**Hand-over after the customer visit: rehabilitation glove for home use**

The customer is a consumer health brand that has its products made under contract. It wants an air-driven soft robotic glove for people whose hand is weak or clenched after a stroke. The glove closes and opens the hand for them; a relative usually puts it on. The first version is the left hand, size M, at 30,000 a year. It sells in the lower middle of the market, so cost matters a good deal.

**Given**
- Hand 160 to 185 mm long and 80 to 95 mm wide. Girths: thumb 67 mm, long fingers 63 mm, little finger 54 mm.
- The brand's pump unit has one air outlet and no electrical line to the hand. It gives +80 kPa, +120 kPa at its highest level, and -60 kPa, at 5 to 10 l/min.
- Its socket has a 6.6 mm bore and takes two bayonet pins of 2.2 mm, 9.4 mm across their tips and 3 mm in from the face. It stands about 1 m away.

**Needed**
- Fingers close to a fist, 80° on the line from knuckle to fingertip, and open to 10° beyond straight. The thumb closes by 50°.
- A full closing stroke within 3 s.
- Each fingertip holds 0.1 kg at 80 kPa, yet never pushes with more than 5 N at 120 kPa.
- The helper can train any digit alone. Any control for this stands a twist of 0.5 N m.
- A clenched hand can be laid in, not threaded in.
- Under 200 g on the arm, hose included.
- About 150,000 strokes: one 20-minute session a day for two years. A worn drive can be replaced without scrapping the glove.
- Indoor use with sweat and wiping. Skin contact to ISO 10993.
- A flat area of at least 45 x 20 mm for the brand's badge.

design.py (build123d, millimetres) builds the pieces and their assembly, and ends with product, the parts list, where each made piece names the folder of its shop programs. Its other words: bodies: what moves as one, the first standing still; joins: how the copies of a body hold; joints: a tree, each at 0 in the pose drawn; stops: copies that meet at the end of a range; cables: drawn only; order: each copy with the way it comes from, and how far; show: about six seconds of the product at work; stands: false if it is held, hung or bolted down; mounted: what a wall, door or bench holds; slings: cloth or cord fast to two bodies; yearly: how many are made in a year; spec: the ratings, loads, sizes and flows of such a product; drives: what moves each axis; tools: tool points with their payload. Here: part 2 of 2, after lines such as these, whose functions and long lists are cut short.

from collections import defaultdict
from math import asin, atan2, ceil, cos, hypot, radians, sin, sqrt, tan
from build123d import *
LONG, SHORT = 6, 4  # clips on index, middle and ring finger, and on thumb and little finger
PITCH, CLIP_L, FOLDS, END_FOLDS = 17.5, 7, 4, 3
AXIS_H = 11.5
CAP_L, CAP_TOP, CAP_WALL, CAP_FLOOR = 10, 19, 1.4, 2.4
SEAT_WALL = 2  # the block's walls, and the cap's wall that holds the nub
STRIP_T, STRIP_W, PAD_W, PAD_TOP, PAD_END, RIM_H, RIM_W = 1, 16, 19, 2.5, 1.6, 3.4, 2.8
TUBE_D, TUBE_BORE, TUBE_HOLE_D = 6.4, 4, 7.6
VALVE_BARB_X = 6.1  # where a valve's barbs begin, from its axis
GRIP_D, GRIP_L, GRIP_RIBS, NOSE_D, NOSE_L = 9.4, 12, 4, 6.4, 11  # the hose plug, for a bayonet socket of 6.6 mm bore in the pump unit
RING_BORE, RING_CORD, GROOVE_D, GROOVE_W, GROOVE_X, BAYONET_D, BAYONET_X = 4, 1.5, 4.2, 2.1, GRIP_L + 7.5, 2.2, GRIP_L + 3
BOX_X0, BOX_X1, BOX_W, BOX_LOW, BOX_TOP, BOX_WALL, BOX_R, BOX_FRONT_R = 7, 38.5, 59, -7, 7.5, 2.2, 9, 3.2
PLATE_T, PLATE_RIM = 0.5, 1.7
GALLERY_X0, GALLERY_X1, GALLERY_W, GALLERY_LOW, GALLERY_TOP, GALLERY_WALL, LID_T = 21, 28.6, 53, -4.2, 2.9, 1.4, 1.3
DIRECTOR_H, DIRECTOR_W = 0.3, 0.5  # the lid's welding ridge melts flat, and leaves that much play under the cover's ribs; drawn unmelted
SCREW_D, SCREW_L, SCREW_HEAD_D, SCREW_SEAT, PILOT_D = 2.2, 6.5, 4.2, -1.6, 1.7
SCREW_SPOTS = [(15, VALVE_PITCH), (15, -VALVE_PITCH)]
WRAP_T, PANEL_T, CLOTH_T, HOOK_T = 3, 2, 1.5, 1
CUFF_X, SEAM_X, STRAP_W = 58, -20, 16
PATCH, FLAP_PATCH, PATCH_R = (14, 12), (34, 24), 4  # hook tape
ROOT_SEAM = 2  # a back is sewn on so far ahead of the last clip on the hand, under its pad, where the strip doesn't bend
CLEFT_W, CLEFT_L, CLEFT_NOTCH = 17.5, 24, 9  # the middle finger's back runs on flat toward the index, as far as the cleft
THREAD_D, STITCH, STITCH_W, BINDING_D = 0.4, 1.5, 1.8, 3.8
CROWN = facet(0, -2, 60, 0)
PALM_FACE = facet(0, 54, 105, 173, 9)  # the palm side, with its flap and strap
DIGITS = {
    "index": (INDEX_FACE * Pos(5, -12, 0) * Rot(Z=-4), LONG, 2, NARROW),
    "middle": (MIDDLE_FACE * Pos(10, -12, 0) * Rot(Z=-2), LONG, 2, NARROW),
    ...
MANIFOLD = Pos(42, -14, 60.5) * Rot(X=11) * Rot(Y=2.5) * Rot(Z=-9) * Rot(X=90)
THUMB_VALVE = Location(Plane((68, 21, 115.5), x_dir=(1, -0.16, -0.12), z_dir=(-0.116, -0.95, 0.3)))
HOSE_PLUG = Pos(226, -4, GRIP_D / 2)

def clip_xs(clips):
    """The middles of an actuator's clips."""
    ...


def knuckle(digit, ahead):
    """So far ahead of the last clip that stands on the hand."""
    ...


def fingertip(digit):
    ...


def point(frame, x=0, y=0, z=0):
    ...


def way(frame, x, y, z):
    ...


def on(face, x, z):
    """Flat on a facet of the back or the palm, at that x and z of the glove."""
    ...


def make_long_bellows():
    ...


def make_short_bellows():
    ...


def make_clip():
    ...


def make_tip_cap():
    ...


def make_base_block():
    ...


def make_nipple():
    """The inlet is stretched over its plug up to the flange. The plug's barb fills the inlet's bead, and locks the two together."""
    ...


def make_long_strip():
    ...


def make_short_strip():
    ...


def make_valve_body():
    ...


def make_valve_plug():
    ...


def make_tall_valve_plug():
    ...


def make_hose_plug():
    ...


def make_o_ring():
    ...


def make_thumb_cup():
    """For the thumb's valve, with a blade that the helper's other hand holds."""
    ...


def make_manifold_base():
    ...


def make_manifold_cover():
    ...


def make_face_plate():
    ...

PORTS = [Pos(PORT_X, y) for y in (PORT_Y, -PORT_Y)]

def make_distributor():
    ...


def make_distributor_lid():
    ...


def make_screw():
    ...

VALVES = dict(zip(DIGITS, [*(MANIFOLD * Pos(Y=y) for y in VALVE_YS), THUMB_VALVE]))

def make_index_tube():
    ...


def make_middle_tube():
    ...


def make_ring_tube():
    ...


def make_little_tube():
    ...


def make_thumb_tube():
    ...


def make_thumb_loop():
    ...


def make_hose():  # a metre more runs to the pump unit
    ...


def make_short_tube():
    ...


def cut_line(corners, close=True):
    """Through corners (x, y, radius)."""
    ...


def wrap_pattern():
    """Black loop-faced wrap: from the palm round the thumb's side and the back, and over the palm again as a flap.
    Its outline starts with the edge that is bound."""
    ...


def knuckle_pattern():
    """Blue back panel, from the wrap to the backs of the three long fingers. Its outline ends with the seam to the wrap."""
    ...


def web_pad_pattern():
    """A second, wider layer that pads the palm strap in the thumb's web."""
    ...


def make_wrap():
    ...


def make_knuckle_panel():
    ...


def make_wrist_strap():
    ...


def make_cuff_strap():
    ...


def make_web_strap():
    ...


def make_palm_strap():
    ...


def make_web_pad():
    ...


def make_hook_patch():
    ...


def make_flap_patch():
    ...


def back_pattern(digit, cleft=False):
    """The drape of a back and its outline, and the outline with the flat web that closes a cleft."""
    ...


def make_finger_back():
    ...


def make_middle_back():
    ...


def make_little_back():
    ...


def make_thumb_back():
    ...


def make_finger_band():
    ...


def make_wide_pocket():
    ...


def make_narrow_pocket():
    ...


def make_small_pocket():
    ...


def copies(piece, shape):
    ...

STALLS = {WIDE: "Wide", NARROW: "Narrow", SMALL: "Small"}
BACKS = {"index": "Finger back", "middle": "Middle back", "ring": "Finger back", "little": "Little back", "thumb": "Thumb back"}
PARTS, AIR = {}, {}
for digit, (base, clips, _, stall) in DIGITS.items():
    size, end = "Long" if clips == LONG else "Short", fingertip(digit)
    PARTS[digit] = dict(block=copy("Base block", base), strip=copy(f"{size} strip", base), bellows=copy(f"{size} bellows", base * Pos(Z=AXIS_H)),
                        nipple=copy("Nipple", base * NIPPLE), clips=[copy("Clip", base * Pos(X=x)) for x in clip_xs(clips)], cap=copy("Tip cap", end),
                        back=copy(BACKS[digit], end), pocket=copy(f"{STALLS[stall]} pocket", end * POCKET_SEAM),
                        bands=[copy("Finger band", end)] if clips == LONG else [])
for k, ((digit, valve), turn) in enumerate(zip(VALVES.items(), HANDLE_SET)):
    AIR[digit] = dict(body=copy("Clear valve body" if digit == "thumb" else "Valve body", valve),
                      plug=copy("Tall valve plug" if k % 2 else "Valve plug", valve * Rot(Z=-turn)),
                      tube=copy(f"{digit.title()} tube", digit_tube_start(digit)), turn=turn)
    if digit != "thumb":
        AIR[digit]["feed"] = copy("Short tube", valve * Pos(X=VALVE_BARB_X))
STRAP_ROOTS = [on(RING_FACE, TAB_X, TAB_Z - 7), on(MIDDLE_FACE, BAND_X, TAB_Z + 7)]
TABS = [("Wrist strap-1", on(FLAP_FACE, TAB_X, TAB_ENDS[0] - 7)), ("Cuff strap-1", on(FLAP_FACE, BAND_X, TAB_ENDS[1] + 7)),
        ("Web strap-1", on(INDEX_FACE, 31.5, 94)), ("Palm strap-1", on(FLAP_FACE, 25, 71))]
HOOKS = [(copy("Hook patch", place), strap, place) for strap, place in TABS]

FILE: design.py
if __name__ == "__main__":
    assembly = Compound(children=[
        Location() * make_wrap(),  # Wrap-1
        Location() * make_knuckle_panel(),  # Knuckle panel-1
        Location() * make_wrist_strap(),  # Wrist strap-1
        Location() * make_cuff_strap(),  # Cuff strap-1
        Location() * make_web_strap(),  # Web strap-1
        Location() * make_palm_strap(),  # Palm strap-1
        Location() * make_web_pad(),  # Web pad-1
        on(PALM_FACE, 34, 66) * make_flap_patch(),  # Flap patch-1
        *copies("Hook patch", make_hook_patch()),  # Hook patch
        *copies("Finger back", make_finger_back()),  # Finger back
        *copies("Middle back", make_middle_back()),  # Middle back
        *copies("Little back", make_little_back()),  # Little back
        *copies("Thumb back", make_thumb_back()),  # Thumb back
        *copies("Finger band", make_finger_band()),  # Finger band
        *copies("Wide pocket", make_wide_pocket()),  # Wide pocket
        *copies("Narrow pocket", make_narrow_pocket()),  # Narrow pocket
        *copies("Small pocket", make_small_pocket()),  # Small pocket
        *copies("Long strip", make_long_strip()),  # Long strip
        *copies("Short strip", make_short_strip()),  # Short strip
        *copies("Base block", make_base_block()),  # Base block
        *copies("Clip", make_clip()),  # Clip
        *copies("Tip cap", make_tip_cap()),  # Tip cap
        *copies("Long bellows", make_long_bellows()),  # Long bellows
        *copies("Short bellows", make_short_bellows()),  # Short bellows
        *copies("Nipple", make_nipple()),  # Nipple
        *copies("Valve body", make_valve_body()),  # Valve body
        *copies("Clear valve body", make_valve_body()),  # Clear valve body
        *copies("Valve plug", make_valve_plug()),  # Valve plug
        *copies("Tall valve plug", make_tall_valve_plug()),  # Tall valve plug
        MANIFOLD * make_manifold_base(),  # Manifold base-1
        MANIFOLD * make_manifold_cover(),  # Manifold cover-1
        MANIFOLD * Pos(Z=BOX_TOP - PLATE_T) * make_face_plate(),  # Face plate-1
        MANIFOLD * make_distributor(),  # Distributor-1
        MANIFOLD * Pos(Z=GALLERY_TOP + DIRECTOR_H) * make_distributor_lid(),  # Distributor lid-1
        *[MANIFOLD * Pos(x, y, SCREW_SEAT) * Rot(X=180) * make_screw() for x, y in SCREW_SPOTS],  # Screw
        *copies("Short tube", make_short_tube()),  # Short tube
        *copies("Index tube", make_index_tube()),  # Index tube
        *copies("Middle tube", make_middle_tube()),  # Middle tube
        *copies("Ring tube", make_ring_tube()),  # Ring tube
        *copies("Little tube", make_little_tube()),  # Little tube
        *copies("Thumb tube", make_thumb_tube()),  # Thumb tube
        THUMB_VALVE * make_thumb_cup(),  # Thumb cup-1
        THUMB_VALVE * Pos(X=VALVE_BARB_X) * make_thumb_loop(),  # Thumb loop-1
        MANIFOLD * PORTS[1] * make_hose(),  # Hose-1
        HOSE_PLUG * make_hose_plug(),  # Hose plug-1
        HOSE_PLUG * Pos(X=GROOVE_X) * Rot(Y=90) * make_o_ring(),  # O-ring-1
    ])


# ---------------------------------------------------------------- product

def made(names, material, finish, **more):
    return {name: {"folder": name.lower().replace(" ", "_"), "material": material, "finish": finish, **more} for name in names}


BLUE, BLACK = "#2038e0 fabric", "#141416 fabric"
BELLOWS_GRADE = "polyether TPU for blow moulding, 92 Shore A, modulus 40 MPa, tensile strength 50 MPa, elongation 500 %"
VALVE = "three-way quarter-turn air valve, vents the digit when shut, barbed for 4 mm tube, 3 bar, turning torque 0.05 N m, 5 mm stem, short or long"
PIECES = {
    **made(["Wrap", "Hook patch", "Flap patch"], "fabric", BLACK),
    **made(["Knuckle panel", "Wrist strap", "Cuff strap", "Web strap", "Palm strap", "Web pad", *BACKS.values(), "Finger band"], "fabric", BLUE),
    **made([f"{stall} pocket" for stall in STALLS.values()], "fabric", BLUE),
    **made(["Long strip", "Short strip"], "TPU", "#1470e8 plastic"),
    **made(["Long bellows", "Short bellows"], "LDPE", "#1c1c1e plastic", flexible=True, grade=BELLOWS_GRADE),
    **made(["Clip"], "PA6", "black plastic"),
    **made(["Base block", "Tip cap"], "ABS", "black plastic", set=True),
    **made(["Manifold base", "Manifold cover", "Distributor", "Distributor lid", "Thumb cup"], "ABS", "black plastic"),
    **made(["Nipple"], "acetal (POM)", "black plastic"),
    **made(["Hose plug"], "acetal (POM)", "white plastic"),
    "Valve body": {"bought": VALVE, "material": "PC", "finish": "black plastic", "grams": 0.7},
    "Clear valve body": {"bought": VALVE, "material": "PC", "finish": "clear", "grams": 0.7},
    **{name: {"bought": VALVE, "material": "acetal (POM)", "finish": "white plastic", "grams": 1} for name in ("Valve plug", "Tall valve plug")},
    **made(["Face plate"], "PET", "#0c0608 plastic"),
    **{name: {"bought": "silicone air tube 4 x 6.4, cut to length", "material": "silicone", "finish": "black rubber", "tube": TUBE_D}
       for name in ["Short tube", "Thumb loop", "Hose", *(f"{digit.title()} tube" for digit in DIGITS)]},
    "Screw": {"bought": "TAPPING 2.2x6.5"},
    "O-ring": {"bought": f"ORING {RING_BORE}x{RING_CORD}", "material": "rubber NBR"},
}

# Air: the pump unit, a cabinet of its own, gives +0.8 bar (1.2 at its highest level) or -0.6 bar at 5 to 10 litres a minute.
# Hose plug, hose, distributor, then for each digit: tube, hand valve, tube, nipple, bellows. The glove has no wires, boards or sensors.
BAR, PEAK_BAR, STROKE_S = 0.8, 1.2, 1
FINGERTIP_KG = 0.1  # a digit's share of a therapy ball or a glass
FINGER_RANGE, THUMB_RANGE, FIST, STRETCH = (-30, 100), (-30, 86), 80, -12
# N m that a group of folds gives for each bar, and that folds, strip and cloth take for themselves, in a digit that is curled 85 degrees
TORQUE_PER_BAR, SPRING_BACK = {LONG: 0.142, SHORT: 0.137}, {LONG: 0.033, SHORT: 0.045}


def xyz(vector):
    return [round(v, 4) for v in vector]


def put(what, frame, direction, travel=30):
    return {"put": [what] if isinstance(what, str) else what, "from": xyz(way(frame, *direction)), "travel": travel}


def valves_at(digits, angle):
    return {f"{digit} valve": angle - AIR[digit]["turn"] for digit in digits}


def group(name, steps):
    return {"group": name, "steps": steps}


def thread(spots, d=THREAD_D, finish="#0c1678 fabric"):
    """A row of stitches through (body, point) pairs."""
    points = [p for _, p in spots]
    ways = [(b - a).normalized() for a, b in zip(points[:1] + points, points[1:] + points[-1:])]
    return {"d": d, "finish": finish, "through": [[body, xyz(p), xyz(w)] for (body, p), w in zip(spots, ways)]}


def paces(line, pace):
    """An even number of points, so far apart along a line."""
    count = 2 * ceil(line.length / pace / 2)
    return [line @ ((k + 0.5) / count) for k in range(count)]


def box_stitch(place):
    line = cut_line([(x * (PATCH[0] / 2 - 1.5), y * (PATCH[1] / 2 - 1.5), 1.5) for x, y in ((-1, -1), (1, -1), (1, 1), (-1, 1))])
    return thread([("glove", point(place, p.X, p.Y, CLOTH_T + THREAD_D / 2)) for p in paces(line, STITCH)])


def inside_of(line, by):
    """The line that runs so far inside the bends of another."""
    return min((line.offset_2d(by, side=side, closed=False) for side in (Side.LEFT, Side.RIGHT)), key=lambda wire: wire.length)


def edge_stitch(digit):
    """The zigzag round the edge of a digit's back, which also holds its band and its pocket."""
    drape, outline, _ = back_pattern(digit, BACKS[digit] == "Middle back")
    line = cut_line(outline[:-2] if BACKS[digit] == "Middle back" else outline, close=False)
    inner = inside_of(line, STITCH_W)
    count = 2 * ceil(line.length / STITCH / 2)
    spots = [(inner if j % 2 else line) @ (j / count) for j in range(2, count - 1)]
    return thread([(digit, point(fingertip(digit), *drape.spot(p.X, p.Y, THREAD_D / 2))) for p in spots])


def cleft_stitch():
    """The same across the cleft between index and middle finger."""
    frame, line = knuckle("middle", ROOT_SEAM + CLEFT_L), Edge.make_line((0, -STRIP_W / 2 - 0.5), (0, 1 - CLEFT_W))
    return thread([("middle", point(frame, -STITCH_W * (j % 2), p.Y, THREAD_D / 2)) for j, p in enumerate(paces(line, STITCH / 2))])


def panel_seams():
    """The zigzag from the knuckle panel onto the wrap, where it shows between the strips."""
    drape = knuckle_pattern()[0]
    strips = [drape.flat(k, point(DIGITS[digit][0], clip_xs(1)[0]))[1] for k, digit in enumerate(FINGERS[:3])]
    x = drape.at_fold(0, SEAM_X)[0]
    lines = [Edge.make_line((x, a + PAD_W / 2 + 0.5), (x, b - PAD_W / 2 - 0.5)) for a, b in zip(strips, strips[1:])]
    return [thread([("glove", drape.spot(p.X + STITCH_W * (j % 2 * 2 - 1), p.Y, THREAD_D / 2)) for j, p in enumerate(paces(line, STITCH / 2))], finish=BLUE)
            for line in lines]


def binding():
    """The tape round the free edges of the wrap."""
    drape, corners = wrap_pattern()
    return thread([("glove", drape.spot(p.X, p.Y, -WRAP_T / 2)) for p in paces(cut_line(corners[:-8], close=False), 4)], BINDING_D, "#08080a fabric")


def flap_stitch():
    """The row that holds the binding, round the edge of the flap."""
    drape, corners = wrap_pattern()
    line = inside_of(cut_line(corners[1:6], close=False), BINDING_D)
    return thread([("glove", drape.spot(p.X, p.Y, THREAD_D / 2)) for p in paces(line, 2 * STITCH)], finish="#34343a fabric")


def pad_stitch():
    """The row along the web pad that holds it to its strap."""
    drape, corners = web_pad_pattern()
    start, end = ((2 * Vector(corners[k][:2]) + Vector(corners[-1 - k][:2])) / 3 for k in (1, 2))
    return thread([("glove", drape.spot(p.X, p.Y, THREAD_D / 2)) for p in paces(Edge.make_line(start, end), STITCH)[1:-1]])


FINGERS = [digit for digit in DIGITS if digit != "thumb"]
UP, DOWN, AHEAD, BEHIND, ASIDE = (0, 0, 1), (0, 0, -1), (1, 0, 0), (-1, 0, 0), (0, -1, 0)
bodies, joints, stops, drives, tools, slings, flows = {"glove": []}, [], [], [], [], [], []
joins = [[cloth, "Wrap-1", "sew"] for cloth in ("Knuckle panel-1", "Flap patch-1", "Wrist strap-1", "Cuff strap-1", "Web strap-1")]
joins += [["Palm strap-1", "Web strap-1", "sew"], ["Web pad-1", "Palm strap-1", "sew"], *([hook, strap, "sew"] for hook, strap, _ in HOOKS)]
# The hooks of the tabs and of the flap catch in the loops of the wrap and peel off. They have no join of their own
sewing, actuators = [], []

for digit in (*FINGERS[::-1], "thumb"):
    (base, clips, on_hand, _), parts, air, end = DIGITS[digit], PARTS[digit], AIR[digit], fingertip(digit)
    panel, stall = "Knuckle panel-1" if clips == LONG else "Wrap-1", [*parts["bands"], parts["pocket"]]
    feet = ["Wrap-1", panel][:on_hand] + [parts["back"]] * (clips - on_hand)
    joins += [[parts["back"], panel, "sew"], *([cloth, parts["back"], "sew"] for cloth in stall)]
    # No needle goes through a strip. Its whole underside, with the feet and stud heads that lie flush in it, is bonded to the finished cloth with
    # polyurethane hot-melt film, in one stroke over a warm finger form
    joins += [[parts["strip"], cloth, "glue"] for cloth in dict.fromkeys(feet)] + [[parts["block"], "Wrap-1", "glue"]]
    joins += [[clip, cloth, "glue"] for clip, cloth in zip(parts["clips"], feet)] + [[clip, parts["strip"], "press"] for clip in parts["clips"]]
    joins += [[parts[end_piece], parts["strip"], "stake"] for end_piece in ("block", "cap")] + [[parts["nipple"], parts["bellows"], "press"]]
    joins += [[parts["bellows"], seat, "snap"] for seat in (parts["block"], *parts["clips"], parts["cap"])]
    bodies[digit] = [parts["bellows"], parts["strip"], *parts["clips"][on_hand:], parts["cap"], parts["back"], *stall]
    # The wearer's knuckles keep the four fingers side by side as they close
    across, (low, high) = way(base, 0, 1, 0), THUMB_RANGE if digit == "thumb" else FINGER_RANGE
    joints.append({"name": digit, "type": "hinge", "on": "glove", "moves": digit, "at": xyz(point(knuckle(digit, PITCH / 2), z=STRIP_T)),
                   "axis": xyz(across if digit == "thumb" else Vector(across.X, 0, across.Z).normalized()), "range": [low, high], "flexes": parts["bellows"]})
    rated, peak = (round(bar * TORQUE_PER_BAR[clips] - SPRING_BACK[clips], 3) for bar in (BAR, PEAK_BAR))
    drives.append({"joint": digit, "by": [parts["block"], parts["bellows"]], "rated": rated, "peak": peak, "speed": (high - low) / STROKE_S})
    slings += [[parts[soft], "glove", digit] for soft in ("back", "strip")]  # the strip is a flexure that bends at its lands
    tools.append({"on": parts["cap"], "at": xyz(point(end, CAP_L / 2, 0, -CLOTH_T)), "payload_kg": FINGERTIP_KG})
    sewing += [group(f"{digit} stall", [{"put": [parts["back"]]}, put(stall, end, DOWN)]), put(f"@{digit} stall", end, AHEAD)]
    # The nipple is pushed into the bellows on the bench. The two are leak-tested, and then snapped in from the side, as a spare is.
    actuators += [group(f"{digit} strip", [{"put": [parts["strip"]]}, put(parts["clips"], base, DOWN), put([parts["block"], parts["cap"]], base, UP)]),
                  put(f"@{digit} strip", base, UP, 60), group(f"{digit} bellows", [{"put": [parts["bellows"]]}, put(parts["nipple"], base, BEHIND)]),
                  put(f"@{digit} bellows", base, ASIDE, 30)]

    valve, name, opened, shut = VALVES[digit], f"{digit} valve", -air["turn"], 90 - air["turn"]
    bodies[name] = [air["plug"]]
    joints.append({"name": name, "type": "hinge", "on": "glove", "moves": name, "at": xyz(valve.position), "axis": xyz(way(valve, *DOWN)),
                   "range": [opened, shut], "holds_by": [air["plug"], air["body"]]})
    stops += [{"joint": name, "at": at, "between": [air["plug"], air["body"]]} for at in (opened, shut)]
    feed = air.get("feed", "Thumb loop-1")
    joins += [[air["tube"], parts["nipple"], "press"], [air["tube"], air["body"], "press"], [feed, air["body"], "press"], [feed, "Distributor-1", "press"]]
    flows.append({"of": "air", "bar": PEAK_BAR, "in": xyz(point(HOSE_PLUG, GRIP_L + NOSE_L - 1)), "out": xyz(point(end, SEAT_WALL + 1, 0, AXIS_H)),
                  "open": {name: opened}, "shut": {name: shut}, "bore": 1.8})

joins += [["Distributor lid-1", "Distributor-1", "weld"], ["Face plate-1", "Manifold cover-1", "glue"], ["Hose-1", "Distributor-1", "press"],
          ["Hose-1", "Hose plug-1", "press"], ["Thumb cup-1", AIR["thumb"]["body"], "glue"]]
# The valves go into their tubes under the cover's keepers. The base then comes up from below, and takes them into its cups.
manifold = [{"put": ["Distributor-1"]}, put("Distributor lid-1", MANIFOLD, UP), put([AIR[digit]["feed"] for digit in FINGERS], MANIFOLD, BEHIND),
            put(["Thumb loop-1", "Hose-1"], MANIFOLD, AHEAD), put("Manifold cover-1", MANIFOLD, UP), put("Face plate-1", MANIFOLD, UP),
            *[put([air["body"], air["plug"]], VALVES[digit], BEHIND) for digit, air in AIR.items()],
            put("Manifold base-1", MANIFOLD, DOWN), put(["Screw-1", "Screw-2"], MANIFOLD, DOWN), put("Thumb cup-1", THUMB_VALVE, DOWN),
            put("Hose plug-1", HOSE_PLUG, AHEAD), put("O-ring-1", HOSE_PLUG, AHEAD)]
straps = [group(strap, [{"put": [strap]}, put(hook, place, DOWN, 10)]) for hook, strap, place in HOOKS]
# All the cloth is sewn before a stiff part goes on.
order = [{"put": ["Wrap-1"]}, put("Flap patch-1", PALM_FACE, BEHIND, 50), put("Knuckle panel-1", CROWN, AHEAD), *sewing, *straps,
         *[{"put": [f"@{strap}"], "in_place": "wound"} for strap, _ in TABS], {"put": ["Web pad-1"], "in_place": "wound"}, *actuators,
         *[put(AIR[digit]["tube"], DIGITS[digit][0], BEHIND) for digit in DIGITS], group("manifold", manifold), put("@manifold", MANIFOLD, AHEAD, 60)]
OPEN_HAND = dict.fromkeys(DIGITS, STRETCH)

product = {
    "name": "Pneumatic hand rehabilitation glove",
    "yearly": 30000,
    "pieces": PIECES,
    "bodies": bodies,
    "joins": joins,
    "joints": joints,
    "stops": stops,
    "slings": slings,
    "drives": drives,
    "tools": tools,
    "cables": [*map(box_stitch, STRAP_ROOTS), *(box_stitch(place * Pos(Z=HOOK_T)) for _, place in TABS), *map(edge_stitch, DIGITS),
               cleft_stitch(), *panel_seams(), binding(), flap_stitch(), pad_stitch()],
    "order": order,
    "show": [
        {"move": OPEN_HAND, "seconds": 0.7},
        {"move": dict.fromkeys(FINGERS, FIST) | {"thumb": 3}, "seconds": 1.6},
        {"move": OPEN_HAND, "seconds": 1.2},
        {"move": valves_at(FINGERS, 90), "seconds": 0.6},
        {"move": {"thumb": 50}, "seconds": 1.1},
        {"move": OPEN_HAND | valves_at(FINGERS, 0), "seconds": 1},
    ],
    "stands": False,
    "mounted": ["Wrap-1", "Hose plug-1"],  # on the wearer's hand, and in the pump unit
    "spec": {"grams": 172,
             "flows": flows,
             "loads": [*({"in": vessel, "bar": PEAK_BAR} for vessel in ("Distributor-1", "Long bellows-1")),
                       *({"joint": f"{digit} valve", "newton_metres": 0.5} for digit in ("thumb", "index"))]},
}
